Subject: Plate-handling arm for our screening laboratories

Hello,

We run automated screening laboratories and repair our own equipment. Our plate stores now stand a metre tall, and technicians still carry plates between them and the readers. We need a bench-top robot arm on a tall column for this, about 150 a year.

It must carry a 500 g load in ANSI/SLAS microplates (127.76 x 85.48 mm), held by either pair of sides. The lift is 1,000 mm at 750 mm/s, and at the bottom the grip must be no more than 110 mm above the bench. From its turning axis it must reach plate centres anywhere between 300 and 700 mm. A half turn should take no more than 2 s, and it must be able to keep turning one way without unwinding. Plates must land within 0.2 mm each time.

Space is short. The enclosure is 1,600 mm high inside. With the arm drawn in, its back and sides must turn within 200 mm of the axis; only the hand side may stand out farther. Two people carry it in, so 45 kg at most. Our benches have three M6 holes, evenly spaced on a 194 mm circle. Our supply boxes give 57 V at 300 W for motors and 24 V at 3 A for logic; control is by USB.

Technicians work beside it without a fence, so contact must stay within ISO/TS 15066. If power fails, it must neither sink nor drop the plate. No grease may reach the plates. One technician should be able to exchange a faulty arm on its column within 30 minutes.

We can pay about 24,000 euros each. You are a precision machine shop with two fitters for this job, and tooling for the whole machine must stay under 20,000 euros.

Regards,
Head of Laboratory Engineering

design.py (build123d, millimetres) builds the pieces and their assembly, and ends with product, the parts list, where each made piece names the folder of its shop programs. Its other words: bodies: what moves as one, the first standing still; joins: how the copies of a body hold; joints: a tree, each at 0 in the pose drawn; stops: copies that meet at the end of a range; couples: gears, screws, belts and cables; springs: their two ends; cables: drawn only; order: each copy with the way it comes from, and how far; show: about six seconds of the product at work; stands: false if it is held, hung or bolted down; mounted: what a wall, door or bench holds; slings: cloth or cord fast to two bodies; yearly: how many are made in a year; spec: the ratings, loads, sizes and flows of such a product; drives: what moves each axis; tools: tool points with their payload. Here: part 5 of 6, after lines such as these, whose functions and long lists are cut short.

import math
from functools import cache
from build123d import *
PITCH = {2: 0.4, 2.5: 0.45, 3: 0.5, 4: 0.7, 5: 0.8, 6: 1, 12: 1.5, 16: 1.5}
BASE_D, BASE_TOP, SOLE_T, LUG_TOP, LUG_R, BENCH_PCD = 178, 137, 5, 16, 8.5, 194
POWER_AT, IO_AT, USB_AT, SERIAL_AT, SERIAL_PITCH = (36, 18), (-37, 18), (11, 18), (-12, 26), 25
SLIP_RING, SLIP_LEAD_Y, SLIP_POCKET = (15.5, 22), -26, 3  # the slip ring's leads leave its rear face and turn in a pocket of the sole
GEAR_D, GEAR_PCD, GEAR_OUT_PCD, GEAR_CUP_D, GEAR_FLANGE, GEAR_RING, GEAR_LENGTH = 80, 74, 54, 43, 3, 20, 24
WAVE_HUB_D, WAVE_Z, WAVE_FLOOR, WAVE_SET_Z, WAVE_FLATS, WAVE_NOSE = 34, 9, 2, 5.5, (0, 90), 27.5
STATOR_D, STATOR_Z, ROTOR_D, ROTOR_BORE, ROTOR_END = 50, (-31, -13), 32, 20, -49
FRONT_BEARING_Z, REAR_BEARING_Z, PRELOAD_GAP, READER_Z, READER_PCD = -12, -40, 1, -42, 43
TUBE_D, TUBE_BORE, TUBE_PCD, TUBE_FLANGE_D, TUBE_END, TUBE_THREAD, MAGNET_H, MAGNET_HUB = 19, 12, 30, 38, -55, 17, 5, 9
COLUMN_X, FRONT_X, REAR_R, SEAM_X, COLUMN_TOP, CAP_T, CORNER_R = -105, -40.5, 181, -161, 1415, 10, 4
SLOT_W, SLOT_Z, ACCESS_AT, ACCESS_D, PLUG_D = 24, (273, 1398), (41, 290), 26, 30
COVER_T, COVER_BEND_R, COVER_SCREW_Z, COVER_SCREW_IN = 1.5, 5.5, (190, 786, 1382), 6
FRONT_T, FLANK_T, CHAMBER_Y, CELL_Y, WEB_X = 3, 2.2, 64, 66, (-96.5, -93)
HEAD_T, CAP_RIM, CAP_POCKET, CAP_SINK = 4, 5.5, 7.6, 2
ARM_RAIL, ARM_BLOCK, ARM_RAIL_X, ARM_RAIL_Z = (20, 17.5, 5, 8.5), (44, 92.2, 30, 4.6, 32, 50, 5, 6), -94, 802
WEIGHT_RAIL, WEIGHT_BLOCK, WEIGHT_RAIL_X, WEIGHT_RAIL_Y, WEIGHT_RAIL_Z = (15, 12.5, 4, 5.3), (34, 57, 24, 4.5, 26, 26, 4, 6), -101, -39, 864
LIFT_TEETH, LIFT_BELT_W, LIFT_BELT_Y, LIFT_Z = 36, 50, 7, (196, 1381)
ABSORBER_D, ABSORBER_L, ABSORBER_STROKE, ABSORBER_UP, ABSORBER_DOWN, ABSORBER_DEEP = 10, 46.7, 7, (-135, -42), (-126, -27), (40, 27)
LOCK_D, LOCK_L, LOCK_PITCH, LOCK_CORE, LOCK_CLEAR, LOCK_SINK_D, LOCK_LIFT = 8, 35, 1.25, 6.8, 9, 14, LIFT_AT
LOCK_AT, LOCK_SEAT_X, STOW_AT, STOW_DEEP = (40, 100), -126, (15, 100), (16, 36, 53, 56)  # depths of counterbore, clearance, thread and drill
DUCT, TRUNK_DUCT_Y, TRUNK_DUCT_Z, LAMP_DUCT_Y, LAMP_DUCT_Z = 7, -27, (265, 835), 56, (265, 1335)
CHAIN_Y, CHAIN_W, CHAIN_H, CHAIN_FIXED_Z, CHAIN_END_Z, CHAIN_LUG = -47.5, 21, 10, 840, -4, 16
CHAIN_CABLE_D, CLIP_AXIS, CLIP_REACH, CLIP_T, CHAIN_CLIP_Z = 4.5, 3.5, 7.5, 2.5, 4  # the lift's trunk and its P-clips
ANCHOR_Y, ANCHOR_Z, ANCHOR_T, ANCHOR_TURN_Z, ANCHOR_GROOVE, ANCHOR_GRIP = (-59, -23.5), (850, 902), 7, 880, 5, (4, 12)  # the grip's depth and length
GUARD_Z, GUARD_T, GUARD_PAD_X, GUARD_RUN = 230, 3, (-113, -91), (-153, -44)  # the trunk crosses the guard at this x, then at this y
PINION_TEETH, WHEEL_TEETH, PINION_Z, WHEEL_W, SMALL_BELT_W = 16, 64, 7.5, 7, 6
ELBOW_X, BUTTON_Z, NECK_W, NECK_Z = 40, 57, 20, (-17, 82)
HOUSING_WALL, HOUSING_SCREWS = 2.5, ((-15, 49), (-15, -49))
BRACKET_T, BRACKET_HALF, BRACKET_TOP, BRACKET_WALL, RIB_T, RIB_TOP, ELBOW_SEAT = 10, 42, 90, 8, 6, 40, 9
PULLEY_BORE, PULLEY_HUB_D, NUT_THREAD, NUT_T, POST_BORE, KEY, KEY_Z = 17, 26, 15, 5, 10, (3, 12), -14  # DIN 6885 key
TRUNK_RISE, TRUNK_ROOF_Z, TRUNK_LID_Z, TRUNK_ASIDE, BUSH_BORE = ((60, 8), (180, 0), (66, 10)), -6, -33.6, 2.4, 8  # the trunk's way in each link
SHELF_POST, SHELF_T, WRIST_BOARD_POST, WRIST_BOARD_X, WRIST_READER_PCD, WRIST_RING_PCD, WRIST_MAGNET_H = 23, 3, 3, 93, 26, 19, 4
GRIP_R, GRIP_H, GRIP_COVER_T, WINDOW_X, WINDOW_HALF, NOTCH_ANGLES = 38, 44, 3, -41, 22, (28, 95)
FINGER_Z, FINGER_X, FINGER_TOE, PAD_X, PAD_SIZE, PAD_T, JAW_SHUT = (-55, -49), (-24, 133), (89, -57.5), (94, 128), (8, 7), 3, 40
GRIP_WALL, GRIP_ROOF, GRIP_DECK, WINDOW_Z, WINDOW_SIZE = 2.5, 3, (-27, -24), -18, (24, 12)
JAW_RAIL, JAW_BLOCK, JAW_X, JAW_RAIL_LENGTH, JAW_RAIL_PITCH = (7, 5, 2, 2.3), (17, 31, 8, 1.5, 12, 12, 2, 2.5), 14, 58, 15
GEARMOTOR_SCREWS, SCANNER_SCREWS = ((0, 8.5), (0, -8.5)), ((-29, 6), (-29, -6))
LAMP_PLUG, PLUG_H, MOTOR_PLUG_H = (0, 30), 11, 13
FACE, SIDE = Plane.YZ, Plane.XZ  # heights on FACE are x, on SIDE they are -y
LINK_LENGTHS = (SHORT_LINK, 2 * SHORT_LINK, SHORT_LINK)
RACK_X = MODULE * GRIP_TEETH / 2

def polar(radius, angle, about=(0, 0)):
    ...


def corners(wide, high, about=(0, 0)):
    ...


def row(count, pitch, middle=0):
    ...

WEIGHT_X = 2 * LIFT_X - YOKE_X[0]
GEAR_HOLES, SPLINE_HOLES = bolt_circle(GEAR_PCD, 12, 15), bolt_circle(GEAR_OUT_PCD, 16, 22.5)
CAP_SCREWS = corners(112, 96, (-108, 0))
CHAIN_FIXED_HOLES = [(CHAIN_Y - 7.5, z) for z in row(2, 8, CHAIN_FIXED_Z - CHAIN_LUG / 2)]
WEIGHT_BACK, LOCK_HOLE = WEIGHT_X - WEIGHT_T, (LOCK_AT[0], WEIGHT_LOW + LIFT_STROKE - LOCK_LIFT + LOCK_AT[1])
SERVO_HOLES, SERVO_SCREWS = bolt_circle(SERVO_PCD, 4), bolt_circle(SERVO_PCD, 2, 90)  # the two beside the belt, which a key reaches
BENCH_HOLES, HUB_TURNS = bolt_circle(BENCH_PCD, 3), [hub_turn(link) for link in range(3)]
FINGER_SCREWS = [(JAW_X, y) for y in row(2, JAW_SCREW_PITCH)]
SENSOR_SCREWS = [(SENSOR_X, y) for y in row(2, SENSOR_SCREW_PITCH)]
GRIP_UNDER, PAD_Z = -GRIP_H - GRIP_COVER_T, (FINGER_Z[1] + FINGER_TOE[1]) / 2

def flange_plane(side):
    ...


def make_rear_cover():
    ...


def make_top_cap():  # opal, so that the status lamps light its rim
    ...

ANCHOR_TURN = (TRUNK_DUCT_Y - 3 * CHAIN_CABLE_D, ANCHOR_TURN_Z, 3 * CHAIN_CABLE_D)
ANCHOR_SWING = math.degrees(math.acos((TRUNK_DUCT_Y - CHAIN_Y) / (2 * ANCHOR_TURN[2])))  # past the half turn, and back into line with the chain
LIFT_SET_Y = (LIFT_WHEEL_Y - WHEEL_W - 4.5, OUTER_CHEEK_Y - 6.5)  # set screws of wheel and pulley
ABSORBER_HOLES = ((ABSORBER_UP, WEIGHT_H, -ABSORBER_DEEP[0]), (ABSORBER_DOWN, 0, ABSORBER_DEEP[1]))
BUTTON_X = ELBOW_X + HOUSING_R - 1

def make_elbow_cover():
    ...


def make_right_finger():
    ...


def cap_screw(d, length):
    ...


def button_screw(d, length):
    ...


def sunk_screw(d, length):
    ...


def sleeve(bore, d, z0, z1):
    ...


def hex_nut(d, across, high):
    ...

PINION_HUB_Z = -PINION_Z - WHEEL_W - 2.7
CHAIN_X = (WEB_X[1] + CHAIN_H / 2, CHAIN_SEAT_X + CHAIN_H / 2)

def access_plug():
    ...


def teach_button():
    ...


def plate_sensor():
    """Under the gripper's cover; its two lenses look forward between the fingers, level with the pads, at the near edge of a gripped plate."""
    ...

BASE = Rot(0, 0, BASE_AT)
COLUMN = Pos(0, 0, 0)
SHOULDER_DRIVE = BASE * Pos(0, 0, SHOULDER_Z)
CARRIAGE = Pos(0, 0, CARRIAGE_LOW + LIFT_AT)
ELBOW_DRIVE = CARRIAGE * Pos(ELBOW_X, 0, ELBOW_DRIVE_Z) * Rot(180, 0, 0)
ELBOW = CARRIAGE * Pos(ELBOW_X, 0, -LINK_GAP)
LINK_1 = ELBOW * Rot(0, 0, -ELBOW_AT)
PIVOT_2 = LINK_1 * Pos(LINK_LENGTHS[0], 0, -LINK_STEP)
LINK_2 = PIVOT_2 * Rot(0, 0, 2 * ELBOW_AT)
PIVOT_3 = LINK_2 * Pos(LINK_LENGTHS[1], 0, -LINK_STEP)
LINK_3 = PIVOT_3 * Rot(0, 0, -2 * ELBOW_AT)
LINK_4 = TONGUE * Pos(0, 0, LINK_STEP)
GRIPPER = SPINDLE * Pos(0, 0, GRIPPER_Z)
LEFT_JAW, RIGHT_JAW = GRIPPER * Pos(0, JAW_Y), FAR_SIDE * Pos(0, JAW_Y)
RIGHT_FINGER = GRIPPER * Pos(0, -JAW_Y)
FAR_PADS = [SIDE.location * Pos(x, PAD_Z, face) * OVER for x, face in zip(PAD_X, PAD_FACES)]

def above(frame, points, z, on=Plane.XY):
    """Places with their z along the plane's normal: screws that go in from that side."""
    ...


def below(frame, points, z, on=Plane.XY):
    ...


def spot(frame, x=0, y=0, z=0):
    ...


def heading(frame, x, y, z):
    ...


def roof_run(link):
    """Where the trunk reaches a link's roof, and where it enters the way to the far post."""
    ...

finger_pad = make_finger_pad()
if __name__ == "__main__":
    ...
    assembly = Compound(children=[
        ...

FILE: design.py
        RIGHT_FINGER * make_right_finger(),  # Right finger-1
        *[at * sunk_screw(3, 10) for at in below(RIGHT_JAW, FINGER_SCREWS, FINGER_Z[0])],  # Countersunk screw M3x10
        *[RIGHT_FINGER * at * finger_pad for at in FAR_PADS],  # Finger pad
        GRIPPER * plate_sensor(),  # Plate sensor-1
        *[at * cap_screw(2, 5) for at in below(GRIPPER, SENSOR_SCREWS, GRIP_UNDER - 2)],  # Cap screw M2x5
        CARRIAGE * make_elbow_cover(),  # Elbow cover-1
        *[at * sleeve(3, 4, -4, 0) for at in below(CARRIAGE, HOUSING_SCREWS, BRACKET_T)],  # Insert
        CARRIAGE * FACE.location * Pos(0, BUTTON_Z, BUTTON_X) * teach_button(),  # Teach button-1
        CARRIAGE * FACE.location * Pos(0, BUTTON_Z, BUTTON_X - 5.5) * hex_nut(12, 14, 2),  # Button nut-1
        *[at * sunk_screw(3, 14) for at in below(CARRIAGE, HOUSING_SCREWS, 0)],  # Countersunk screw M3x14
        COLUMN * make_top_cap(),  # Top cap-1
        *[at * button_screw(3, 8) for at in above(COLUMN, CAP_SCREWS, COLUMN_TOP + CAP_T - CAP_SINK)],  # Button screw M3x8
        COLUMN * make_rear_cover(),  # Rear cover-1
        *[at * button_screw(3, 6) for at in above(COLUMN, [(z, 0) for z in COVER_SCREW_Z], 0, flange_plane(1))],  # Button screw M3x6
        *[at * button_screw(3, 6) for at in above(COLUMN, [(z, 0) for z in COVER_SCREW_Z], 0, flange_plane(-1))],  # Button screw M3x6
        FACE.location * Pos(*ACCESS_AT, FRONT_X) * access_plug(),  # Access plug-1
    ])


# ======== The product

ALUMINIUM, HARD_ALUMINIUM, SHEET, STAINLESS, STAINLESS_SHEET = "aluminium 6061-T6", "aluminium 7075-T6", "aluminium 5052-H32", "stainless steel 303", "stainless steel 304"
BARE, WHITE, GREY, DARK_GREY, BLACK = "aluminium", "#e6e6e9 paint", "#8f98a5 paint", "#5f696d paint", "#26282a paint"
UP, DOWN, FRONT, BACK, LEFT, RIGHT = (0, 0, 1), (0, 0, -1), (1, 0, 0), (-1, 0, 0), (0, 1, 0), (0, -1, 0)
BODIES = {}  # filled by the steps of the order, whose keywords name the body that each copy moves with


def made(folder, material, finish, **more):
    return {"folder": folder, "material": material, "finish": finish, **more}


def bought(name, material=None, grams=None, finish=None, **more):
    given = {"material": material, "grams": grams, "finish": finish}
    return {"bought": name, **{key: value for key, value in given.items() if value}, **more}


def thread(d, start, end, male=False, pitch=None):
    return {"male": male, "d": d, "pitch": pitch or PITCH[d], "from": start, "to": end}


def tapped_holes(d, points, face, depth):
    return [thread(d, (*p, face), (*p, face + depth)) for p in points]


def standoff_threads(d, length, stud):
    return [thread(d, (0, 0, 0), (0, 0, -stud), male=True), thread(d, (0, 0, length), (0, 0, max(1, length - 8)))]


def copies(name, low, high):
    return [f"{name}-{k}" for k in range(low, high + 1)]


def first(**bodies):
    names = []
    for body, given in bodies.items():
        given = [given] if isinstance(given, str) else given
        BODIES.setdefault(body, []).extend(given)
        names += given
    return {"put": names}


def put(way, travel, **bodies):
    return {**first(**bodies), "from": way, "travel": travel}


def along(path, **bodies):
    return {**first(**bodies), "path": path}


def wound(**bodies):
    return {**first(**bodies), "in_place": "wound"}


def group(name, way, travel, steps):
    return {"group": name, "steps": steps}, {"put": [f"@{name}"], "from": way, "travel": travel}


def joined(how, pairs):
    return [[*pair, how] for pair in pairs]


def hinge(name, on, moves, frame, axis=UP, **more):
    return {"name": name, "type": "hinge", "on": on, "moves": moves, "at": spot(frame), "axis": axis, **more}


def slide(name, on, moves, frame, axis, low, high):
    return {"name": name, "type": "slide", "on": on, "moves": moves, "at": spot(frame), "axis": axis, "range": [low, high]}


def couple(follows, drive, ratio, follower, driver, **how):
    return {"follows": follows, "drive": drive, "ratio": round(ratio, 4), "between": [follower, driver], **how}


def cable(d, *legs, finish="black rubber"):
    """A cable through legs (body, frame, points); its corners are bent to three diameters."""
    way = [(body, Vector(*spot(frame, *p))) for body, frame, *points in legs for p in points]
    runs = [b[1] - a[1] for a, b in zip(way, way[1:])]
    backs = [0, *(3 * d * math.tan(math.radians(a.get_angle(b) / 2)) for a, b in zip(runs, runs[1:])), 0]
    through = [(*way[0], runs[0])]
    for k, (body, corner) in enumerate(way[1:-1], 1):
        arrive, leave = runs[k - 1], runs[k]
        if backs[k] < 0.2:
            through.append((body, corner, leave))
        else:
            back = backs[k] * min(1, *((runs[n].length - 0.1) / (backs[n] + backs[n + 1]) for n in (k - 1, k)))
            through += [(body, corner - arrive.normalized() * back, arrive), (body, corner + leave.normalized() * back, leave)]
    through.append((*way[-1], runs[-1]))
    return {"d": d, "finish": finish, "through": [[body, [round(v, 2) for v in at], [round(v, 3) for v in toward.normalized()]] for body, at, toward in through]}


def plug(body, frame, at, high=PLUG_H):
    return body, frame, (*at, high)


def through_link(link):
    """The trunk's way in a link: out of the near post's bush, under the pulley, up to its clip on the roof and down into the far post."""
    far, (rise, way_in) = LINK_LENGTHS[link] + TRUNK_ASIDE, roof_run(link)
    points = [(-TRUNK_ASIDE, 0, -20), (-TRUNK_ASIDE, 0, TRUNK_LID_Z), (*rise, TRUNK_LID_Z), (*rise, TRUNK_ROOF_Z), (*way_in, TRUNK_ROOF_Z), (far, 0, TRUNK_ROOF_Z), (far, 0, -18.5)]
    return f"link_{link + 1}", (LINK_1, LINK_2, LINK_3)[link], *points


def tensioners(link):
    """The steps that shut a link's belt in with the fixed pulley's lower flange, build its two tensioners and set them against it."""
    body, post, flange = f"link_{link}", ("carriage", "link_1", "link_2")[link - 1], ("Elbow flange-1", "Second flange-1", "Third flange-1")[link - 1]
    steps = [put(DOWN, 25, **{post: flange}), put(DOWN, 25, **{post: f"Lock nut M15-{link}"}), put(DOWN, 20, **{post: f"Post bush-{link}"})]
    for k in (2 * link - 1, 2 * link):
        steps += group(f"tensioner {k}", DOWN, 35, [
            first(**{f"idler_{k}": f"Idler-{k}"}),
            put(DOWN, 15, **{f"idler_{k}": f"Bearing 6802 outer ring-{k}", body: f"Bearing 6802 inner ring-{k}"}),
            put(DOWN, 15, **{body: f"Eccentric-{k}"}),
        ])
        steps.append(put(DOWN, 35, **{body: copies("Cap screw M4x20", 6, 11)[k - 1]}))
    return steps


# Screws, set screws, lock nuts and encoder rings are set with medium threadlocker. The arm is built, wired and trimmed on the bench, and hung on whole.
# Each wave generator goes in with its rotor shaft, from the gear's toothed end. The phase leads' grommet is threaded on them, and shut in between housing and cap.
ORDER = [
    first(base="Base housing-1"),
    *group("seal carrier", UP, 45, [
        first(base="Seal carrier-1"),
        put(UP, 15, base="Spline seal-1"),
    ]),
    put(UP, 40, base="Main bearing outer ring-1", column="Main bearing inner ring-1"),
    put(UP, 40, base=copies("Cap screw M5x25", 1, 10)),
    put(DOWN, 110, base="Rim O-ring-1"),
    *group("shoulder motor", DOWN, 130, [
        first(base="Motor housing-1"),
        put(UP, 15, base="Rotor seal-1"),
        put(DOWN, 35, base="Bearing 6805 outer ring-1", shoulder_rotor="Bearing 6805 inner ring-1"),
        put(UP, 35, base="Rim O-ring-2"),
        put(UP, 30, base="Shoulder flexspline-1", column="Shoulder circular spline-1"),
        *group("shoulder input", UP, 80, [
            first(shoulder_rotor="Rotor shaft-1"),
            put(UP, 15, shoulder_rotor="Shoulder wave generator-1"),
            *(put(heading(SHOULDER_DRIVE, *polar(1, angle), 0), 10, shoulder_rotor=screw) for angle, screw in zip(WAVE_FLATS, copies("Set screw M3x5", 1, 2))),
        ]),
        put(DOWN, 45, shoulder_rotor="Rotor-1"),
        put(DOWN, 45, base="Stator-1"),
        put(DOWN, 25, base="Motor grommet-3"),
        put(DOWN, 25, base="Bearing 6805 outer ring-2", shoulder_rotor="Bearing 6805 inner ring-2"),
        put(DOWN, 15, base="Wave spring-1"),
        put(DOWN, 30, base="Motor cap-1"),
        put(heading(SHOULDER_DRIVE, -1, 0, 0), 15, base="Motor grommet-1"),
        put(DOWN, 25, base="Encoder reader-1"),
        put(DOWN, 25, base=copies("Cap screw M2x6", 1, 2)),
        put(DOWN, 25, shoulder_rotor="Rotor magnet ring-1"),
    ]),
    put(DOWN, 110, base=copies("Cap screw M3x14", 1, 12)),
    *group("shoulder hub", UP, 40, [
        first(column="Shoulder hub-1"),
        put(DOWN, 15, column="Nose seal-1"),
    ]),
    put(UP, 30, column=copies("Cap screw M3x16", 1, 8)),
    put(UP, 100, column="Centre tube-1"),
    put(UP, 25, column=copies("Button screw M3x6", 1, 4)),
    put(DOWN, 60, column="Output magnet ring-1"),
    *group("shoulder end plate", DOWN, 60, [
        first(base="Motor end plate-1"),
        put(UP, 15, base="Encoder reader-2"),
        put(UP, 15, base=copies("Cap screw M2x6", 3, 4)),
    ]),
    put(DOWN, 80, base=copies("Cap screw M3x35", 1, 4)),
    put(DOWN, 60, base="Shoulder slip ring-1", column="Shoulder slip rotor-1"),
    put(DOWN, 50, base=copies("Button screw M3x6", 5, 8)),
    *group("turntable", UP, 40, [
        first(column="Turning plate-1"),
        put(UP, 25, column=copies("Dowel 5x20", 1, 2)),
        *group("lift drive", UP, 40, [
            first(column="Motor cheek-1"),
            put(UP, 15, column="Buffer-1"),
            *group("lift motor", LEFT, 40, [
                first(column="Servo case-1", lift_rotor="Servo shaft-1"),
                put(RIGHT, 20, lift_rotor="Belt pinion-1"),
                put(UP, 12, lift_rotor="Set screw M3x5-3"),
            ]),
            put(LEFT, 20, column="Bearing 6901 outer ring-1", lift_shaft="Bearing 6901 inner ring-1"),
            put(LEFT, 110, lift_shaft="Lift shaft-1"),
            put(LEFT, 90, lift_shaft="Lift pulley-1"),
            put(UP, 30, lift_shaft="Set screw M4x8-1"),
            put(LEFT, 20, column="Bearing 6901 outer ring-2", lift_shaft="Bearing 6901 inner ring-2"),
            put(LEFT, 20, column="Outer cheek-1"),
            put(RIGHT, 30, lift_shaft="Lift wheel-1"),
            put(UP, 30, lift_shaft="Set screw M4x8-2"),
            wound(column="Lift motor belt-1"),
            put(RIGHT, 25, column=copies("Button screw M3x8", 1, 2)),
            put(UP, 20, column="Belt guard-1"),
            put(UP, 20, column=copies("Button screw M3x8", 3, 4)),
            put(UP, 15, column=copies("P-clip", 1, 2)),
            put(UP, 15, column=copies("Button screw M3x6", 9, 10)),
        ]),
        put(DOWN, 40, column=copies("Cap screw M4x20", 1, 5)),
        put(UP, 20, column=copies("Standoff M2.5x6", 1, 4)),
        put(UP, 30, column="Drive board-1"),
        put(UP, 20, column=copies("Button screw M2.5x6", 1, 4)),
    ]),
    put(DOWN, 150, column=copies("Cap screw M5x30", 1, 10)),
    put(heading(BASE, -1, 0, 0), 30, base="Power socket-1"),
    put(heading(BASE, -1, 0, 0), 30, base="Signal socket-1"),
    along([heading(BASE, 9, 0, 0), (0, 0, -40)], base="Serial socket-1"),
    put(heading(BASE, -1, 0, 0), 25, base=copies("Standoff M3x4", 1, 2)),
    *group("sole", DOWN, 40, [
        first(base="Sole-1"),
        put(UP, 20, base=copies("Standoff M2.5x6", 5, 8)),
        put(UP, 30, base="Interface board-1"),
        put(UP, 20, base=copies("Button screw M2.5x6", 5, 8)),
        put(UP, 20, base="USB socket-1"),
        put(UP, 20, base=copies("Standoff M2.5x6", 9, 12)),
        put(UP, 30, base="Drive board-2"),
        put(UP, 20, base=copies("Button screw M2.5x6", 9, 12)),
    ]),
    put(DOWN, 20, base=copies("Countersunk screw M3x12", 1, 6)),
    put(heading(BASE, -1, 0, 0), 20, base="Rating plate-1"),
    *(along([(0, 0, 20), heading(BASE, *hole, 0)], base=bolt) for hole, bolt in zip(BENCH_HOLES, copies("Bench bolt", 1, 3))),
    *group("column", UP, 130, [
        first(column="Column-1"),
        put(UP, 1190, column="Arm rail-1"),
        put(FRONT, 70, column=copies("Cap screw M5x16", 1, 18)),
        put(BACK, 90, column="Weight rail-1"),
        put(BACK, 90, column=copies("Cap screw M4x14", 1, 18)),
        along([(2, 0, 0), (0, 0, 1160)], column="Trunk duct-1"),
        along([(-20, 0, 0), (0, -20, 0), (-70, 0, 0)], column="Lamp duct-1"),
    ]),
    put(DOWN, 45, column=copies("Cap screw M6x30", 1, 4)),
    *group("slide", UP, 1100, [
        first(carriage="Arm block-1"),
        put(FRONT, 20, carriage="Slide plate-1"),
        put(FRONT, 25, carriage=copies("Button screw M5x10", 1, 4)),
        put(FRONT, 20, carriage="Yoke-1"),
        put(FRONT, 25, carriage=copies("Countersunk screw M5x16", 1, 4)),
        along([(1, 0, 0), (0, -40, 0)], column="Cable chain-1"),
        put(FRONT, 25, carriage=copies("Button screw M3x8", 5, 6)),
        put(FRONT, 20, carriage="P-clip-3"),
        put(FRONT, 25, carriage="Button screw M3x8-7"),
    ]),
    put(UP, 580, column="Cable anchor-1"),
    put(BACK, 90, column=copies("Button screw M3x10", 1, 4)),
    put(UP, 250, weight="Weight block-1"),
    *group("head", UP, 90, [
        first(column="Head plate-1"),
        put(DOWN, 15, column=copies("Nylon washer", 1, 4)),
        put(DOWN, 15, column="Lamp board-1"),
        put(DOWN, 15, column=copies("Button screw M2.5x6", 13, 16)),
        put(UP, 35, column=copies("Button screw M5x25", 1, 2)),
        put(DOWN, 30, column=copies("Thin nut M5", 1, 2)),
        *group("upper pulley", DOWN, 40, [
            first(column="Idler axle-1"),
            put(LEFT, 80, upper_pulley="Upper pulley-1", column="Upper pulley sleeve-1"),
            put(RIGHT, 20, column="Idler hanger-1"),
            put(LEFT, 20, column="Idler hanger-2"),
            put(DOWN, 25, column=copies("Set screw M4x12", 1, 2)),
            put(UP, 20, column=copies("Dowel 4x20", 1, 2)),
        ]),
    ]),
    put(UP, 30, column=copies("Button screw M6x20", 1, 4)),
    put(BACK, 90, weight="Weight clamp-1"),
    wound(column="Lift belt-1"),
    put(BACK, 90, weight="Splice plate-1"),
    put(BACK, 90, weight=copies("Countersunk screw M4x12", 1, 8)),
    *group("counterweight", BACK, 90, [
        first(weight="Counterweight-1"),
        put(UP, 45, weight="Shock absorber-1"),
        put(UP, 20, weight="Absorber nut-1"),
        put(DOWN, 35, weight="Shock absorber-2"),
        put(DOWN, 35, weight="Absorber nut-2"),
    ]),
    put(BACK, 70, weight=copies("Cap screw M4x40", 1, 4)),
    put(BACK, 80, weight=copies("Cap screw M5x60", 1, 2)),
    put(FRONT, 30, carriage=copies("Dowel 4x14", 1, 2)),
    *group("neck", FRONT, 30, [
        first(carriage="Neck-1"),
        put(FRONT, 20, carriage=copies("Dowel 4x14", 3, 4)),
    ]),
    put(FRONT, 30, carriage=copies("Cap screw M5x16", 19, 21)),
    *group("arm", FRONT, 40, [
        first(carriage="Elbow bracket-1"),
        put(FRONT, 20, carriage=copies("Standoff M2.5x6", 13, 16)),
        put(FRONT, 30, carriage="Drive board-3"),
        put(FRONT, 20, carriage=copies("Button screw M2.5x6", 17, 20)),
        *group("elbow motor", UP, 100, [
            first(carriage="Motor housing-2"),
            put(DOWN, 15, carriage="Rotor seal-2"),
            put(UP, 35, carriage="Bearing 6805 outer ring-3", elbow_rotor="Bearing 6805 inner ring-3"),
            put(DOWN, 35, carriage="Rim O-ring-3"),
            put(DOWN, 30, carriage="Elbow flexspline-1", link_1="Elbow circular spline-1"),
            *group("elbow input", DOWN, 80, [
                first(elbow_rotor="Rotor shaft-2"),
                put(DOWN, 15, elbow_rotor="Elbow wave generator-1"),
                *(put(heading(ELBOW_DRIVE, *polar(1, angle), 0), 10, elbow_rotor=screw) for angle, screw in zip(WAVE_FLATS, copies("Set screw M3x5", 4, 5))),
            ]),
            put(UP, 45, elbow_rotor="Rotor-2"),
            put(UP, 45, carriage="Stator-2"),
            put(UP, 25, carriage="Motor grommet-4"),
            put(UP, 25, carriage="Bearing 6805 outer ring-4", elbow_rotor="Bearing 6805 inner ring-4"),
            put(UP, 15, carriage="Wave spring-2"),
            put(UP, 30, carriage="Motor cap-2"),
            put(heading(ELBOW_DRIVE, -1, 0, 0), 15, carriage="Motor grommet-2"),
            put(UP, 25, carriage="Encoder reader-3"),
            put(UP, 25, carriage=copies("Cap screw M2x6", 5, 6)),
            put(UP, 25, elbow_rotor="Rotor magnet ring-2"),
            put(UP, 20, carriage="Motor end plate-2"),
            put(UP, 15, carriage=copies("Dowel 4x8", 1, 2)),
            put(UP, 45, carriage=copies("Cap screw M3x35", 5, 8)),
        ]),
        put(UP, 100, carriage=copies("Cap screw M3x30", 1, 12)),
        put(UP, 135, carriage="Elbow post-1"),
        put(UP, 20, carriage=copies("Cap screw M3x8", 1, 4)),

        *group("first link", DOWN, 50, [
            first(link_1="First link-1"),
            put(UP, 15, link_1="Dowel 6x12-1"),
            put(UP, 15, link_1="Nose seal-2"),
            put(UP, 15, link_1="Boss O-ring-1"),
        ]),
        put(DOWN, 60, link_1=copies("Cap screw M3x20", 1, 8)),
        put(DOWN, 45, link_1="Bearing 6803 outer ring-1", carriage="Bearing 6803 inner ring-1"),
        put(DOWN, 45, link_1="Encoder reader-4"),
        put(DOWN, 45, link_1=copies("Cap screw M2x6", 7, 8)),
        put(DOWN, 40, link_1=["Cable clip-1", "Cable clip-4"]),
        along([heading(ELBOW, 4, 0, 0), (0, 0, -40)], carriage="Key-1"),
        *group("elbow pulley", DOWN, 45, [
            first(carriage="Elbow pulley-1"),
            put(UP, 15, carriage="Elbow magnet ring-1"),
        ]),
        put(DOWN, 40, link_1="Pivot post-1"),
        put(DOWN, 70, link_1=copies("Countersunk screw M3x8", 1, 6)),
        *group("first hub", DOWN, 65, [
            first(link_2="Pivot hub-1"),
            put(DOWN, 15, link_2="Dowel 4x10-1"),
            put(UP, 15, link_2="Bearing 6804 outer ring-1", link_1="Bearing 6804 inner ring-1"),
            put(DOWN, 30, link_1="Bearing spacer-1"),
            put(DOWN, 15, link_2="Bearing 6804 outer ring-2", link_1="Bearing 6804 inner ring-2"),
        ]),
        wound(link_1="First belt-1"),
        *tensioners(1),
        put(DOWN, 45, link_1="First lid-1"),
        put(DOWN, 15, link_1=copies("Countersunk screw M2.5x6", 1, 4)),
        put(DOWN, 50, link_2="Second link-1"),
        put(DOWN, 50, link_2=copies("Button screw M4x12", 1, 6)),
        along([heading(PIVOT_2, 4, 0, 0), (0, 0, -40)], link_1="Key-2"),
        put(DOWN, 45, link_1="Second pulley-1"),
        put(DOWN, 40, link_2="Cable clip-2"),
        put(DOWN, 40, link_2="Pivot post-2"),
        put(DOWN, 70, link_2=copies("Countersunk screw M3x8", 7, 12)),
        *group("second hub", DOWN, 65, [
            first(link_3="Pivot hub-2"),
            put(DOWN, 15, link_3="Dowel 4x10-2"),
            put(UP, 15, link_3="Bearing 6804 outer ring-3", link_2="Bearing 6804 inner ring-3"),
            put(DOWN, 30, link_2="Bearing spacer-2"),
            put(DOWN, 15, link_3="Bearing 6804 outer ring-4", link_2="Bearing 6804 inner ring-4"),
        ]),
        wound(link_2="Second belt-1"),
        *tensioners(2),
        put(DOWN, 45, link_2="Second lid-1"),
        put(DOWN, 15, link_2=copies("Countersunk screw M2.5x6", 5, 9)),
        along([(0, 0, 1.4), heading(LINK_2, 70, 0, 0)], link_2="Second link cap-1"),
        put(DOWN, 50, link_3="Third link-1"),
        put(DOWN, 50, link_3=copies("Button screw M4x12", 7, 12)),
        along([heading(PIVOT_3, 4, 0, 0), (0, 0, -40)], link_2="Key-3"),
        put(DOWN, 45, link_2="Third pulley-1"),
        put(DOWN, 40, link_3="Cable clip-3"),
        put(DOWN, 40, link_3="Last post-1"),
        put(DOWN, 70, link_3=copies("Countersunk screw M3x8", 13, 18)),
        *group("third hub", DOWN, 65, [
            first(link_4="Last hub-1"),
            put(DOWN, 15, link_4="Dowel 4x10-3"),
            put(UP, 15, link_4="Bearing 6804 outer ring-5", link_3="Bearing 6804 inner ring-5"),
            put(DOWN, 30, link_3="Bearing spacer-3"),
            put(DOWN, 15, link_4="Bearing 6804 outer ring-6", link_3="Bearing 6804 inner ring-6"),
        ]),
        wound(link_3="Third belt-1"),
        *tensioners(3),
        put(DOWN, 45, link_3="Third lid-1"),
        put(DOWN, 15, link_3=copies("Countersunk screw M2.5x6", 10, 13)),
        along([(0, 0, 1.4), heading(LINK_3, 70, 0, 0)], link_3="Third link cap-1"),
        put(DOWN, 60, link_4="Wrist link-1"),
        put(DOWN, 35, link_4=copies("Button screw M4x12", 13, 18)),
        put(DOWN, 25, link_3="Lock nut M20-1"),
        put(DOWN, 20, link_3="Post bush-4"),
        put(DOWN, 30, link_4="Bearing 6803 outer ring-2", gripper="Bearing 6803 inner ring-2"),
        *group("wrist motor", UP, 80, [
            first(link_4="Servo case-2", wrist_rotor="Servo shaft-2"),
            put(DOWN, 20, wrist_rotor="Belt pinion-2"),
            put(heading(LINK_4, 1, 0, 0), 12, wrist_rotor="Set screw M3x5-6"),
        ]),
        *group("spindle", DOWN, 60, [
            first(gripper="Wrist spindle-1"),
            put(DOWN, 15, gripper="Dowel 3x8-1"),
        ]),
        put(UP, 60, gripper="Spindle spacer-1"),
        put(UP, 55, link_4="Bearing 6803 outer ring-3", gripper="Bearing 6803 inner ring-3"),
        put(UP, 50, gripper="Lock nut M15-4"),
        put(UP, 40, gripper="Wrist magnet ring-1"),
        wound(link_4="Wrist belt-1"),
        put(DOWN, 35, link_4=copies("Button screw M3x8", 8, 9)),
        put(UP, 60, link_4=copies("Standoff M3x23", 1, 4)),
        *group("wrist shelf", UP, 40, [
            first(link_4="Wrist shelf-1"),
            put(UP, 20, link_4="Wrist slip ring-1", gripper="Wrist slip rotor-1"),
            put(UP, 25, link_4=copies("Cap screw M2x4", 1, 2)),
            put(DOWN, 15, link_4="Wrist encoder reader-1"),
            put(DOWN, 15, link_4=copies("Cap screw M2x5", 1, 2)),
        ]),
        put(UP, 35, link_4=copies("Countersunk screw M3x8", 19, 22)),
        put(UP, 20, link_4=copies("Board spacer", 1, 4)),
        put(UP, 30, link_4="Drive board-4"),
        put(UP, 20, link_4=copies("Button screw M2.5x8", 1, 4)),
        put(UP, 20, link_4="Wrist lid-1"),
        put(UP, 15, link_4=copies("Countersunk screw M2.5x6", 14, 17)),
        put(DOWN, 20, link_4="Tongue lid-1"),
        put(DOWN, 15, link_4=copies("Countersunk screw M2.5x6", 18, 20)),
        put(DOWN, 20, link_4="Belt lid-1"),
        put(DOWN, 15, link_4=copies("Countersunk screw M2.5x6", 21, 24)),
        *group("gripper housing", DOWN, 20, [
            first(gripper="Gripper housing-1"),
            put(DOWN, 30, gripper=copies("Dowel 2x6", 1, 2)),
        ]),
        put(DOWN, 55, gripper=copies("Button screw M3x8", 10, 13)),
        put(heading(GRIPPER, -1, 0, 0), 10, gripper="Reader window-1"),
        *group("gripper works", DOWN, 50, [
            first(gripper="Gripper deck-1"),
            put(UP, 25, gripper="Gearmotor case-1", grip_pinion="Gearmotor shaft-1"),
            put(UP, 20, gripper="Barcode reader-1"),
            put(DOWN, 15, gripper=copies("Countersunk screw M2x6", 1, 4)),
            put(UP, 20, gripper=copies("Standoff M2.5x6", 17, 20)),
            put(UP, 30, gripper="Gripper board-1"),
            put(UP, 20, gripper=copies("Button screw M2.5x6", 21, 24)),
            put(DOWN, 15, gripper=copies("Jaw rail", 1, 2)),
            put(DOWN, 15, gripper=copies("Cap screw M2x5", 3, 10)),
            put(heading(LEFT_JAW, 0, -1, 0), 35, left_jaw="Jaw block-1"),
            put(DOWN, 25, left_jaw="Jaw-1"),
            put(DOWN, 25, left_jaw=copies("Countersunk screw M2x5", 1, 4)),
            put(DOWN, 20, left_jaw="Short spring post-1"),
            put(heading(RIGHT_JAW, 0, -1, 0), 35, right_jaw="Jaw block-2"),
            put(DOWN, 25, right_jaw="Jaw-2"),
            put(DOWN, 25, right_jaw=copies("Countersunk screw M2x5", 5, 8)),
            put(DOWN, 20, right_jaw="Short spring post-2"),
            put(DOWN, 30, grip_pinion="Gripper pinion-1"),
            put(DOWN, 30, gripper=copies("Long spring post", 1, 2)),
            put(DOWN, 15, gripper=copies("Jaw spring", 1, 2)),
        ]),
        put(DOWN, 30, gripper=copies("Standoff M2.5x17", 1, 4)),
        put(DOWN, 15, gripper="Gripper cover-1"),
        put(DOWN, 15, gripper=copies("Countersunk screw M2.5x8", 1, 4)),
        put(DOWN, 15, left_jaw="Left finger-1"),
        put(DOWN, 20, left_jaw=copies("Countersunk screw M3x10", 1, 2)),
        put(heading(LEFT_JAW, 0, -1, 0), 10, left_jaw=copies("Finger pad", 1, 2)),
        put(DOWN, 15, right_jaw="Right finger-1"),
        put(DOWN, 20, right_jaw=copies("Countersunk screw M3x10", 3, 4)),
        put(heading(RIGHT_JAW, 0, -1, 0), 10, right_jaw=copies("Finger pad", 3, 4)),
        put(DOWN, 20, gripper="Plate sensor-1"),
        put(DOWN, 15, gripper=copies("Cap screw M2x5", 11, 12)),
    ]),
    put(FRONT, 25, carriage=copies("Cap screw M5x16", 22, 25)),
    put(BACK, 60, weight="Lift lock screw-1"),
    *group("elbow cover", UP, 125, [
        first(carriage="Elbow cover-1"),
        put(DOWN, 20, carriage=copies("Insert", 1, 2)),
        put(FRONT, 20, carriage="Teach button-1"),
        along([(-12, 0, 0), (0, 0, -70)], carriage="Button nut-1"),
    ]),
    along([(0, 0, -60), (0, 160, 0)], carriage=copies("Countersunk screw M3x14", 1, 2)),
    put(UP, 20, column="Top cap-1"),
    put(UP, 20, column=copies("Button screw M3x8", 14, 17)),
    put(BACK, 30, column="Rear cover-1"),
    put(tuple(flange_plane(1).z_dir), 15, column=copies("Button screw M3x6", 11, 13)),
    put(tuple(flange_plane(-1).z_dir), 15, column=copies("Button screw M3x6", 14, 16)),
    put(FRONT, 15, column="Access plug-1"),
]

LIFT_RATIO, RACK_RATIO = 360 / (5 * LIFT_TEETH), math.radians(RACK_X)  # degrees a mm, and mm a degree
BELT_RATIO = WHEEL_TEETH / PINION_TEETH
TENSIONERS = {k: (k - 1) // 2 for k in range(1, 7)}  # each with its link
PIVOTS, HUBS, BELTS = ("second pivot", "third pivot", "fourth pivot"), ("Pivot hub-1", "Pivot hub-2", "Last hub-1"), ("First belt-1", "Second belt-1", "Third belt-1")
CHAIN_BEND = [polar((CHAIN_X[1] - CHAIN_X[0]) / 2 / math.cos(math.pi / 8), a, (sum(CHAIN_X) / 2, 0)) for a in (202.5, 247.5, 292.5, 337.5)]
JAW_WAY, GUARD_RUN_Z, SLIP_LEAD_Z = heading(GRIPPER, 0, 1, 0), GUARD_Z + GUARD_T + CLIP_AXIS, SOLE_T - SLIP_POCKET + 2.5
ANCHOR_BACK = ANCHOR_TURN[2] * math.tan(math.radians(ANCHOR_SWING / 2))
ANCHOR_WAY = [(WEB_X[1] + CHAIN_CABLE_D / 2, y, z) for y, z in (
    (TRUNK_DUCT_Y, ANCHOR_Z[0] - 3), (TRUNK_DUCT_Y, ANCHOR_TURN_Z + ANCHOR_TURN[2]), (ANCHOR_TURN[0] - ANCHOR_TURN[2], ANCHOR_TURN_Z + ANCHOR_TURN[2]),
    (ANCHOR_TURN[0] - ANCHOR_TURN[2], ANCHOR_TURN_Z - ANCHOR_BACK), (CHAIN_Y, ANCHOR_TURN_Z - 2 * ANCHOR_BACK * math.cos(math.radians(ANCHOR_SWING)) - ANCHOR_BACK),
    (CHAIN_Y, ANCHOR_Z[0] - 1))]

product = {
    "name": "KX-2 plate-handling robot, 1000 mm lift",
    "yearly": 150,
    "pieces": {
        "Base housing": made("base_housing", "aluminium A356", DARK_GREY),
        "Turning plate": made("turning_plate", ALUMINIUM, DARK_GREY),
        "Sole": made("sole", SHEET, DARK_GREY),
        "Shoulder hub": made("shoulder_hub", ALUMINIUM, BARE),
        "Centre tube": made("centre_tube", ALUMINIUM, BARE),
        "Seal carrier": made("seal_carrier", ALUMINIUM, BARE),
        "Motor housing": made("motor_housing", ALUMINIUM, BARE),
        "Motor cap": made("motor_cap", ALUMINIUM, BARE),
        "Motor end plate": made("motor_end_plate", ALUMINIUM, BARE),
        "Motor cheek": made("motor_cheek", ALUMINIUM, BARE),
        "Outer cheek": made("outer_cheek", ALUMINIUM, BARE),
        "Belt guard": made("belt_guard", SHEET, BARE),
        "Cable anchor": made("cable_anchor", ALUMINIUM, BARE),
        "Idler hanger": made("idler_hanger", ALUMINIUM, BARE),
        "Slide plate": made("slide_plate", ALUMINIUM, BARE),
        "Elbow bracket": made("elbow_bracket", ALUMINIUM, BARE),
        "Lift wheel": made("lift_wheel", ALUMINIUM, BARE),
        "Yoke": made("yoke", HARD_ALUMINIUM, BARE),
        "Pivot hub": made("pivot_hub", HARD_ALUMINIUM, BARE),
        "Last hub": made("last_hub", HARD_ALUMINIUM, BARE),
        "Elbow pulley": made("elbow_pulley", HARD_ALUMINIUM, BARE),
        "Second pulley": made("second_pulley", HARD_ALUMINIUM, BARE),
        "Third pulley": made("third_pulley", HARD_ALUMINIUM, BARE),
        "Elbow flange": made("elbow_flange", STAINLESS_SHEET, "stainless steel"),
        "Second flange": made("second_flange", STAINLESS_SHEET, "stainless steel"),
        "Third flange": made("third_flange", STAINLESS_SHEET, "stainless steel"),
        "Idler": made("idler", HARD_ALUMINIUM, BARE),
        "Wrist spindle": made("wrist_spindle", HARD_ALUMINIUM, BARE),
        "Rotor shaft": made("rotor_shaft", STAINLESS, "stainless steel"),
        "Lift shaft": made("lift_shaft", STAINLESS, "stainless steel"),
        "Idler axle": made("idler_axle", STAINLESS, "stainless steel"),
        "Pivot post": made("pivot_post", STAINLESS, "stainless steel"),
        "Last post": made("last_post", STAINLESS, "stainless steel"),
        "Elbow post": made("elbow_post", STAINLESS, "stainless steel"),
        "Bearing spacer": made("bearing_spacer", STAINLESS, "stainless steel"),
        "Spindle spacer": made("spindle_spacer", STAINLESS, "stainless steel"),
        "Eccentric": made("eccentric", STAINLESS, "stainless steel"),
        "Jaw": made("jaw", STAINLESS, "stainless steel"),
        "Column": made("column", "aluminium 6063-T6", GREY),
        "Rear cover": made("rear_cover", SHEET, GREY),
        "Top cap": made("top_cap", "acrylic", "#eef1f2 plastic"),
        "Head plate": made("head_plate", SHEET, BARE),
        "Wrist shelf": made("wrist_shelf", SHEET, BARE),
        "Gripper deck": made("gripper_deck", SHEET, BARE),
        "Counterweight": made("counterweight", "mild steel S235", "zinc steel", threads=[
            *(thread(ABSORBER_D, (*at, face), (*at, face + depth), pitch=1) for at, face, depth in ABSORBER_HOLES),
            thread(LOCK_D, (LOCK_SEAT_X, *LOCK_AT), (WEIGHT_X, *LOCK_AT), pitch=LOCK_PITCH),
            thread(LOCK_D, *((WEIGHT_BACK + depth, *STOW_AT) for depth in STOW_DEEP[1:3]), pitch=LOCK_PITCH)]),
        "Weight clamp": made("weight_clamp", "mild steel S235", "zinc steel"),
        "Splice plate": made("splice_plate", "mild steel S235", "zinc steel"),
        "Elbow cover": made("elbow_cover", "PA12", WHITE),
        "Neck": made("neck", ALUMINIUM, WHITE),
        "First link": made("first_link", ALUMINIUM, WHITE),
        "Second link": made("second_link", ALUMINIUM, WHITE),
        "Third link": made("third_link", ALUMINIUM, WHITE),
        "Wrist link": made("wrist_link", ALUMINIUM, WHITE),
        "Gripper housing": made("gripper_housing", ALUMINIUM, WHITE),
        "First lid": made("first_lid", SHEET, WHITE),
        "Second lid": made("second_lid", SHEET, WHITE),
        "Third lid": made("third_lid", SHEET, WHITE),
        "Second link cap": made("second_link_cap", SHEET, WHITE),
        "Third link cap": made("third_link_cap", SHEET, WHITE),
        "Wrist lid": made("wrist_lid", SHEET, WHITE),
        "Tongue lid": made("tongue_lid", SHEET, WHITE),
        "Belt lid": made("belt_lid", SHEET, WHITE),
        "Gripper cover": made("gripper_cover", ALUMINIUM, BLACK),
        "Left finger": made("left_finger", HARD_ALUMINIUM, BLACK),
        "Right finger": made("right_finger", HARD_ALUMINIUM, BLACK),
        "Gripper pinion": made("gripper_pinion", "brass C360", "brass"),
        "Reader window": made("reader_window", "acrylic", "#7a1414 plastic"),
        "Finger pad": made("finger_pad", "silicone", "black rubber"),
        "Drive board": made("drive_board", "FR4", "green plastic"),
        "Interface board": made("interface_board", "FR4", "green plastic"),
        "Lamp board": made("lamp_board", "FR4", "green plastic"),
        "Gripper board": made("gripper_board", "FR4", "green plastic"),
        "Main bearing outer ring": bought("crossed-roller bearing 80 x 165 x 22 with mounting holes, sealed", "steel", 1500),
        "Main bearing inner ring": bought("crossed-roller bearing 80 x 165 x 22 with mounting holes, sealed", "steel", 1110),
        "Shoulder flexspline": bought("strain wave reducer, size 17, 50:1, hat type component set, hollow input shaft 25 x 20", "steel", 70),
        "Shoulder circular spline": bought("strain wave reducer, size 17, 50:1, hat type component set, hollow input shaft 25 x 20", "steel", 90, threads=tapped_holes(3, SPLINE_HOLES, GEAR_LENGTH, -10)),
        "Shoulder wave generator": bought("strain wave reducer, size 17, 50:1, hat type component set, hollow input shaft 25 x 20", "steel", 70),
        "Elbow flexspline": bought("strain wave reducer, size 17, 50:1, unit with crossed-roller output bearing, hollow input shaft 25 x 20", "steel", 260),
        "Elbow circular spline": bought("strain wave reducer, size 17, 50:1, unit with crossed-roller output bearing, hollow input shaft 25 x 20", "steel", 250, threads=tapped_holes(3, SPLINE_HOLES, GEAR_LENGTH, -10)),
        "Elbow wave generator": bought("strain wave reducer, size 17, 50:1, unit with crossed-roller output bearing, hollow input shaft 25 x 20", "steel", 70),
        "Stator": bought("frameless brushless servo motor 50 x 18, 60 V 70 W, 0.19 N m/A, 0.3 N m rated, 0.95 N m peak", "steel", 95, "copper"),
        "Rotor": bought("frameless brushless servo motor 50 x 18, 60 V 70 W, 0.19 N m/A, 0.3 N m rated, 0.95 N m peak", "steel", 40),
        "Rotor magnet ring": bought("magnetic ring 25 x 37 on an M25 x 1 hub, for an absolute encoder", "steel", 22, BLACK, threads=[thread(25, (0, 0, ROTOR_END), (0, 0, READER_Z), pitch=1)]),
        "Output magnet ring": bought("magnetic ring 17 x 37 on an M17 x 1 hub, for an absolute encoder", "steel", 22, BLACK, threads=[thread(TUBE_THREAD, (0, 0, 0), (0, 0, MAGNET_HUB), pitch=1)]),
        "Elbow magnet ring": bought("magnetic ring 26 x 37 x 5 for an absolute encoder", "steel", 20, BLACK),
        "Encoder reader": bought("single-turn absolute magnetic encoder read head, 17 bit, ring 30 x 48, 5 V, SSI", "plastic", 6, "green plastic"),
        "Wrist magnet ring": bought("magnetic ring 13 x 20 for an absolute encoder", "steel", 5, BLACK),
        "Wrist encoder reader": bought("absolute magnetic encoder read head, 14 bit, ring 14 x 31, 5 V, SSI", "plastic", 3, "green plastic"),
        "Wave spring": bought("wave spring washer for a 37 mm bearing, 32 x 36.6 x 0.3, free height 2.5, 60 N at 1.0", "spring steel", 1, flexible=True),
        "Rotor seal": bought("radial shaft seal 28 x 35 x 4, NBR, springless", "rubber", 2, "black rubber"),
        "Nose seal": bought("radial shaft seal 25 x 32 x 4, NBR, springless", "rubber", 2, "black rubber"),
        "Spline seal": bought("radial shaft seal 60 x 70 x 7, NBR", "rubber", 11, "black rubber"),
        "Rim O-ring": bought("ORING 64x1"),
        "Boss O-ring": bought("ORING 45x1.5"),
        "Shoulder slip ring": bought("capsule slip ring 15.5 x 22, 12 circuits of 2 A, 240 V", "plastic", 18, BLACK),
        "Shoulder slip rotor": bought("capsule slip ring 15.5 x 22, 12 circuits of 2 A, 240 V", "plastic", 5, BLACK),
        "Wrist slip ring": bought("capsule slip ring 12.5 x 13, 8 circuits of 1.5 A, 120 V", "plastic", 9, BLACK),
        "Wrist slip rotor": bought("capsule slip ring 12.5 x 13, 8 circuits of 1.5 A, 120 V", "plastic", 2, BLACK),
        "Servo case": bought("flat brushless servo motor 43 x 27 with battery-free (Wiegand) multi-turn magnetic absolute encoder, 60 V 40 W, 0.19 N m/A, 0.16 N m rated, 0.5 N m peak", "steel", 145, BLACK, threads=tapped_holes(3, SERVO_HOLES, 0, 5)),
        "Servo shaft": bought("flat brushless servo motor 43 x 27 with battery-free (Wiegand) multi-turn magnetic absolute encoder, 60 V 40 W, 0.19 N m/A, 0.16 N m rated, 0.5 N m peak", "steel", 9),
        "Belt pinion": bought("timing pulley 3GT, 16 teeth, 6 wide, flanged, bore 5", "aluminium", 5, threads=[thread(3, (8.3, 0, PINION_HUB_Z), (2.5, 0, PINION_HUB_Z))]),
        "Lift pulley": bought("timing pulley HTD 5M, 36 teeth, 50 wide, flanged, bore 12", "aluminium", 340, threads=[thread(4, (15, 0, LIFT_SET_Y[1]), (6, 0, LIFT_SET_Y[1]))]),
        "Upper pulley": bought("timing idler HTD 5M, 36 teeth, 50 wide, flanged, with two ball bearings and sleeve, bore 12", "aluminium", 290),
        "Upper pulley sleeve": bought("timing idler HTD 5M, 36 teeth, 50 wide, flanged, with two ball bearings and sleeve, bore 12", "steel", 70),
        "Lift belt": bought("timing belt HTD 5M, 50 wide, open-ended, cut to 2550, white polyurethane with steel cords", "rubber", 520, "#c9cbcc rubber"),
        "Lift motor belt": bought("timing belt 3GT, 255 x 6", "rubber", 4, "black rubber"),
        "Wrist belt": bought("timing belt 3GT, 219 x 6", "rubber", 3, "black rubber"),
        "First belt": bought("timing belt 5GT, 480 x 9, steel cords", "rubber", 19, "black rubber"),
        "Second belt": bought("timing belt 5GT, 645 x 9, steel cords", "rubber", 26, "black rubber"),
        "Third belt": bought("timing belt 5GT, 400 x 9, steel cords", "rubber", 16, "black rubber"),
        "Arm rail": bought("linear guide rail HGR20R, 1110 long", "steel", 2450),
        "Arm block": bought("linear guide block HGH20HA with side grease nipple, C 21.2 kN, static pitch moment 350 N m", "steel", 390, threads=tapped_holes(5, corners(*ARM_BLOCK[4:6]), ARM_BLOCK[2], -ARM_BLOCK[7])),
        "Weight rail": bought("linear guide rail EGR15U, 1078 long", "steel", 1350),
        "Weight block": bought("linear guide block EGH15CA with grease nipple", "steel", 150, threads=tapped_holes(4, corners(*WEIGHT_BLOCK[4:6]), WEIGHT_BLOCK[2], -WEIGHT_BLOCK[7])),
        "Jaw rail": bought("miniature linear guide rail LWL7, 58 long", "steel", 13),
        "Jaw block": bought("miniature linear guide block LWLG7, static yaw moment 7.4 N m", "steel", 14, threads=tapped_holes(2, corners(*JAW_BLOCK[4:6]), JAW_BLOCK[2], -JAW_BLOCK[7])),
        "Cable chain": bought("cable chain 10 x 21, bend radius 19, with end brackets", "PA6", 75, "black plastic", flexible=True, threads=[thread(3, (WEB_X[1], *p), (WEB_X[1] + CHAIN_H, *p)) for p in CHAIN_FIXED_HOLES]),
        "Buffer": bought("rubber buffer 10 x 15 with M4 stud", "rubber", 2, "black rubber", threads=[thread(4, (0, 0, 0), (0, 0, -7), male=True)]),
        "Shock absorber": bought("hydraulic shock absorber M10 x 1, 7 mm stroke, 5.9 J a stroke", "steel", 25, "nickel", threads=[thread(ABSORBER_D, (0, 0, -ABSORBER_STROKE), (0, 0, -ABSORBER_STROKE - ABSORBER_L), male=True, pitch=1)]),
        "Absorber nut": bought("lock nut M10 x 1, 14 across flats, 4 high", "steel", 3, threads=[thread(ABSORBER_D, (0, 0, 0), (0, 0, 4), pitch=1)]),
        "Lift lock screw": bought("ISO4762 M8x35", finish="#c0281e paint"),
        "P-clip": bought("P-clip for a 4.5 mm cable, M3", "PA6", 0.5, "black plastic"),
        "Access plug": bought("snap-in blanking plug for a 26 mm hole", "PA6", 2, "black plastic"),
        "Motor grommet": bought("rubber grommet for an 8 mm hole, 8.4 mm groove", "rubber", 0.3, "black rubber"),
        "Post bush": bought("flanged PTFE cable bush 8 x 10 x 8", "PTFE", 0.5, "white plastic"),
        "Cable clip": bought("self-adhesive cable clip for 2 to 3 mm", "PA6", 0.2, "white plastic"),
        "Trunk duct": bought("self-adhesive slit cable duct 7 x 7, cut to 570", "PVC", 16, "grey plastic"),
        "Lamp duct": bought("self-adhesive slit cable duct 7 x 7, cut to 1070", "PVC", 30, "grey plastic"),
        "Power socket": bought("M16 panel socket, 8 pins, 7 A 150 V, M16 x 1.5 thread", "brass", 24, "nickel", threads=[thread(16, (0, 0, 0), (0, 0, -12), male=True)]),
        "Signal socket": bought("M12 panel socket, 12 pins, 1.5 A 30 V, M12 x 1.5 thread", "brass", 13, "nickel", threads=[thread(12, (0, 0, 0), (0, 0, -12), male=True)]),
        "Serial socket": bought("D-sub DE-9 panel socket with M3 inserts", "steel", 8, threads=tapped_holes(3, [(x, 0) for x in row(2, SERIAL_PITCH)], 0, -6)),
        "USB socket": bought("USB type B receptacle for circuit boards", "steel", 4),
        "Rating plate": bought("self-adhesive rating plate 52 x 24", "aluminium", 1),
        "Teach button": bought("low-profile stainless push button, M12 x 1, 24 V 0.1 A", "steel", 9, threads=[thread(12, (0, 0, 0), (0, 0, -9.5), male=True, pitch=1)]),
        "Button nut": bought("panel nut M12 x 1", "steel", 1, threads=[thread(12, (0, 0, 0), (0, 0, 2), pitch=1)]),
        "Lock nut M15": bought("slotted lock nut KM2, M15 x 1", "steel", 10, threads=[thread(15, (0, 0, 0), (0, 0, NUT_T), pitch=1)]),
        "Lock nut M20": bought("slotted lock nut M20 x 1, 30 x 5", "steel", 14, threads=[thread(20, (0, 0, 0), (0, 0, NUT_T), pitch=1)]),
        "Key": bought("parallel key DIN 6885 A 3 x 3 x 12", "steel", 1),
        "Gearmotor case": bought("flat brushless servo gearmotor 22 x 18 with incremental encoder, 24 V 4 W, 0.2 N m, 110 rpm", "steel", 28, threads=tapped_holes(2, GEARMOTOR_SCREWS, 0, 4)),
        "Gearmotor shaft": bought("flat brushless servo gearmotor 22 x 18 with incremental encoder, 24 V 4 W, 0.2 N m, 110 rpm", "steel", 2),
        "Barcode reader": bought("1D barcode scan engine, logic-level serial, 3.3 V", "plastic", 8, "black plastic", threads=tapped_holes(2, SCANNER_SCREWS, GRIP_DECK[1], 4)),
        "Plate sensor": bought("convergent reflective optical sensor for clear objects, 10 to 50 mm, 3.3 V, with plug", "plastic", 2, "black plastic"),
        "Jaw spring": bought("tension spring 0.7 x 7, music wire, free length 32, 0.3 N/mm, initial tension 2.9 N", "spring steel", 2, flexible=True),
        "Short spring post": bought("spring anchor post M2, short", "steel", 0.3, threads=[thread(2, (0, 0, 0), (0, 0, -2.4), male=True)]),
        "Long spring post": bought("spring anchor post M2, long", "steel", 1, threads=[thread(2, (0, 0, 0), (0, 0, -2.4), male=True)]),
        "Board spacer": bought("spacer sleeve 2.7 x 5 x 3", "PA6", 0.1, "white plastic"),
        "Standoff M2.5x17": bought("hexagon standoff M2.5 x 17, male and female, 8 mm stud", "steel", 2, threads=standoff_threads(2.5, GRIP_H + GRIP_DECK[0], 8)),
        "Insert": bought("INSERT M3x4"),
        "Thin nut M5": bought("ISO4035 M5"),
        "Nylon washer": bought("NYLON M2.5"),
        "Cap screw M5x25": bought("ISO4762 M5x25"),
        "Bearing 6805 outer ring": bought("BEARING 6805"),
        "Bearing 6805 inner ring": bought("BEARING 6805"),
        "Cap screw M2x6": bought("ISO4762 M2x6"),
        "Cap screw M3x14": bought("ISO4762 M3x14"),
        "Cap screw M3x16": bought("ISO4762 M3x16"),
        "Button screw M3x6": bought("ISO7380 M3x6"),
        "Cap screw M3x35": bought("ISO4762 M3x35"),
        "Dowel 5x20": bought("ISO2338 5x20"),
        "Set screw M3x5": bought("ISO4026 M3x5"),
        "Button screw M3x8": bought("ISO7380 M3x8"),
        "Bearing 6901 outer ring": bought("BEARING 6901"),
        "Bearing 6901 inner ring": bought("BEARING 6901"),
        "Set screw M4x8": bought("ISO4026 M4x8"),
        "Cap screw M4x20": bought("ISO4762 M4x20"),
        "Standoff M2.5x6": bought("hexagon standoff M2.5 x 6, male and female", "brass", 0.8, threads=standoff_threads(2.5, 6, 4)),
        "Button screw M2.5x6": bought("ISO7380 M2.5x6"),
        "Cap screw M5x30": bought("ISO4762 M5x30"),
        "Standoff M3x4": bought("hexagon standoff M3 x 4, male and female", "brass", 0.6, threads=standoff_threads(3, 4, 7)),
        "Countersunk screw M3x12": bought("ISO10642 M3x12"),
        "Cap screw M5x16": bought("ISO4762 M5x16"),
        "Bench bolt": bought("button head bolt M6, its length to suit the bench", "steel", 6, "blackened steel"),
        "Cap screw M4x14": bought("ISO4762 M4x14"),
        "Cap screw M6x30": bought("ISO4762 M6x30"),
        "Button screw M5x10": bought("ISO7380 M5x10"),
        "Countersunk screw M5x16": bought("ISO10642 M5x16"),
        "Button screw M3x10": bought("ISO7380 M3x10"),
        "Cap screw M4x40": bought("ISO4762 M4x40"),
        "Cap screw M5x60": bought("ISO4762 M5x60"),
        "Countersunk screw M4x12": bought("ISO10642 M4x12"),
        "Button screw M5x25": bought("ISO7380 M5x25"),
        "Set screw M4x12": bought("ISO4026 M4x12"),
        "Dowel 4x20": bought("ISO2338 4x20"),
        "Button screw M6x20": bought("ISO7380 M6x20"),
        "Dowel 4x14": bought("ISO2338 4x14"),
        "Dowel 4x10": bought("ISO2338 4x10"),
        "Dowel 3x8": bought("ISO2338 3x8"),
        "Dowel 2x6": bought("ISO2338 2x6"),
        "Dowel 4x8": bought("ISO2338 4x8"),
        "Cap screw M3x30": bought("ISO4762 M3x30"),
        "Cap screw M3x8": bought("ISO4762 M3x8"),
        "Dowel 6x12": bought("ISO2338 6x12"),
        "Cap screw M3x20": bought("ISO4762 M3x20"),
        "Bearing 6803 outer ring": bought("BEARING 6803"),
        "Bearing 6803 inner ring": bought("BEARING 6803"),
        "Countersunk screw M3x8": bought("ISO10642 M3x8"),
        "Bearing 6804 outer ring": bought("BEARING 6804"),
        "Bearing 6804 inner ring": bought("BEARING 6804"),
        "Bearing 6802 outer ring": bought("BEARING 6802"),
        "Bearing 6802 inner ring": bought("BEARING 6802"),
        "Countersunk screw M2.5x6": bought("ISO10642 M2.5x6"),
        "Button screw M4x12": bought("ISO7380 M4x12"),
        "Standoff M3x23": bought("hexagon standoff M3 x 23, male and female", "brass", 3.2, threads=standoff_threads(3, SHELF_POST, 5)),
        "Cap screw M2x4": bought("ISO4762 M2x4"),
        "Cap screw M2x5": bought("ISO4762 M2x5"),
        "Button screw M2.5x8": bought("ISO7380 M2.5x8"),
        "Countersunk screw M2x6": bought("ISO10642 M2x6"),
        "Countersunk screw M2x5": bought("ISO10642 M2x5"),
        "Countersunk screw M2.5x8": bought("ISO10642 M2.5x8"),
        "Countersunk screw M3x10": bought("ISO10642 M3x10"),
        "Countersunk screw M3x14": bought("ISO10642 M3x14"),
    },
    "bodies": BODIES,
    "joins": [
        *joined("press", [
            ("Seal carrier-1", "Base housing-1"), ("Spline seal-1", "Seal carrier-1"), ("Nose seal-1", "Shoulder hub-1"),
            ("Rotor seal-1", "Motor housing-1"), ("Bearing 6805 outer ring-1", "Motor housing-1"), ("Bearing 6805 inner ring-1", "Rotor shaft-1"), ("Bearing 6805 inner ring-2", "Rotor shaft-1"),
            ("Dowel 5x20-1", "Turning plate-1"), ("Dowel 5x20-2", "Turning plate-1"), ("Dowel 4x20-1", "Idler hanger-1"), ("Dowel 4x20-2", "Idler hanger-2"),
            ("Bearing 6901 outer ring-1", "Motor cheek-1"), ("Bearing 6901 inner ring-1", "Lift shaft-1"), ("Bearing 6901 outer ring-2", "Outer cheek-1"), ("Bearing 6901 inner ring-2", "Lift shaft-1"),
            ("Dowel 4x14-1", "Yoke-1"), ("Dowel 4x14-2", "Yoke-1"), ("Dowel 4x14-3", "Neck-1"), ("Dowel 4x14-4", "Neck-1"),
            ("Rotor seal-2", "Motor housing-2"), ("Bearing 6805 outer ring-3", "Motor housing-2"), ("Bearing 6805 inner ring-3", "Rotor shaft-2"), ("Bearing 6805 inner ring-4", "Rotor shaft-2"),
            ("Dowel 4x8-1", "Motor end plate-2"), ("Dowel 4x8-2", "Motor end plate-2"), ("Dowel 6x12-1", "First link-1"), ("Nose seal-2", "First link-1"), ("Bearing 6803 inner ring-1", "Elbow post-1"),
            ("Bearing 6804 outer ring-1", "Pivot hub-1"), ("Bearing 6804 inner ring-1", "Pivot post-1"), ("Bearing 6804 outer ring-2", "Pivot hub-1"), ("Bearing 6804 inner ring-2", "Pivot post-1"),
            ("Bearing 6804 outer ring-3", "Pivot hub-2"), ("Bearing 6804 inner ring-3", "Pivot post-2"), ("Bearing 6804 outer ring-4", "Pivot hub-2"), ("Bearing 6804 inner ring-4", "Pivot post-2"),
            ("Bearing 6804 outer ring-5", "Last hub-1"), ("Bearing 6804 inner ring-5", "Last post-1"), ("Bearing 6804 outer ring-6", "Last hub-1"), ("Bearing 6804 inner ring-6", "Last post-1"),
            ("Dowel 4x10-1", "Pivot hub-1"), ("Dowel 4x10-2", "Pivot hub-2"), ("Dowel 4x10-3", "Last hub-1"),
            ("Post bush-1", "Elbow post-1"), ("Post bush-2", "Pivot post-1"), ("Post bush-3", "Pivot post-2"), ("Post bush-4", "Last post-1"),
            ("Bearing 6803 outer ring-2", "Wrist link-1"), ("Bearing 6803 inner ring-2", "Wrist spindle-1"), ("Bearing 6803 outer ring-3", "Wrist link-1"), ("Bearing 6803 inner ring-3", "Wrist spindle-1"),
            ("Dowel 3x8-1", "Wrist spindle-1"), ("Dowel 2x6-1", "Gripper housing-1"), ("Dowel 2x6-2", "Gripper housing-1"), ("Insert-1", "Elbow cover-1"), ("Insert-2", "Elbow cover-1"),
            *((f"Bearing 6802 outer ring-{k}", f"Idler-{k}") for k in TENSIONERS), *((f"Bearing 6802 inner ring-{k}", f"Eccentric-{k}") for k in TENSIONERS),
        ]),
        *joined("glue", [
            ("Rotor-1", "Rotor shaft-1"), ("Stator-1", "Motor housing-1"), ("Rotor-2", "Rotor shaft-2"), ("Stator-2", "Motor housing-2"),
            ("Rating plate-1", "Base housing-1"), ("Trunk duct-1", "Column-1"), ("Lamp duct-1", "Column-1"),
            ("Cable clip-1", "First link-1"), ("Cable clip-2", "Second link-1"), ("Cable clip-3", "Third link-1"), ("Cable clip-4", "First link-1"),
            ("Elbow magnet ring-1", "Elbow pulley-1"),
            ("Second link cap-1", "Second link-1"), ("Third link cap-1", "Third link-1"), ("Wrist magnet ring-1", "Wrist spindle-1"),
            ("Reader window-1", "Gripper housing-1"), ("Gripper pinion-1", "Gearmotor shaft-1"),
            ("Finger pad-1", "Left finger-1"), ("Finger pad-2", "Left finger-1"), ("Finger pad-3", "Right finger-1"), ("Finger pad-4", "Right finger-1"),
        ]),
        *joined("snap", [
            ("Motor grommet-1", "Motor cap-1"), ("Motor grommet-2", "Motor cap-2"), ("Access plug-1", "Column-1"),
        ]),
        *joined("solder", [
            ("USB socket-1", "Interface board-1"),
        ]),
    ],
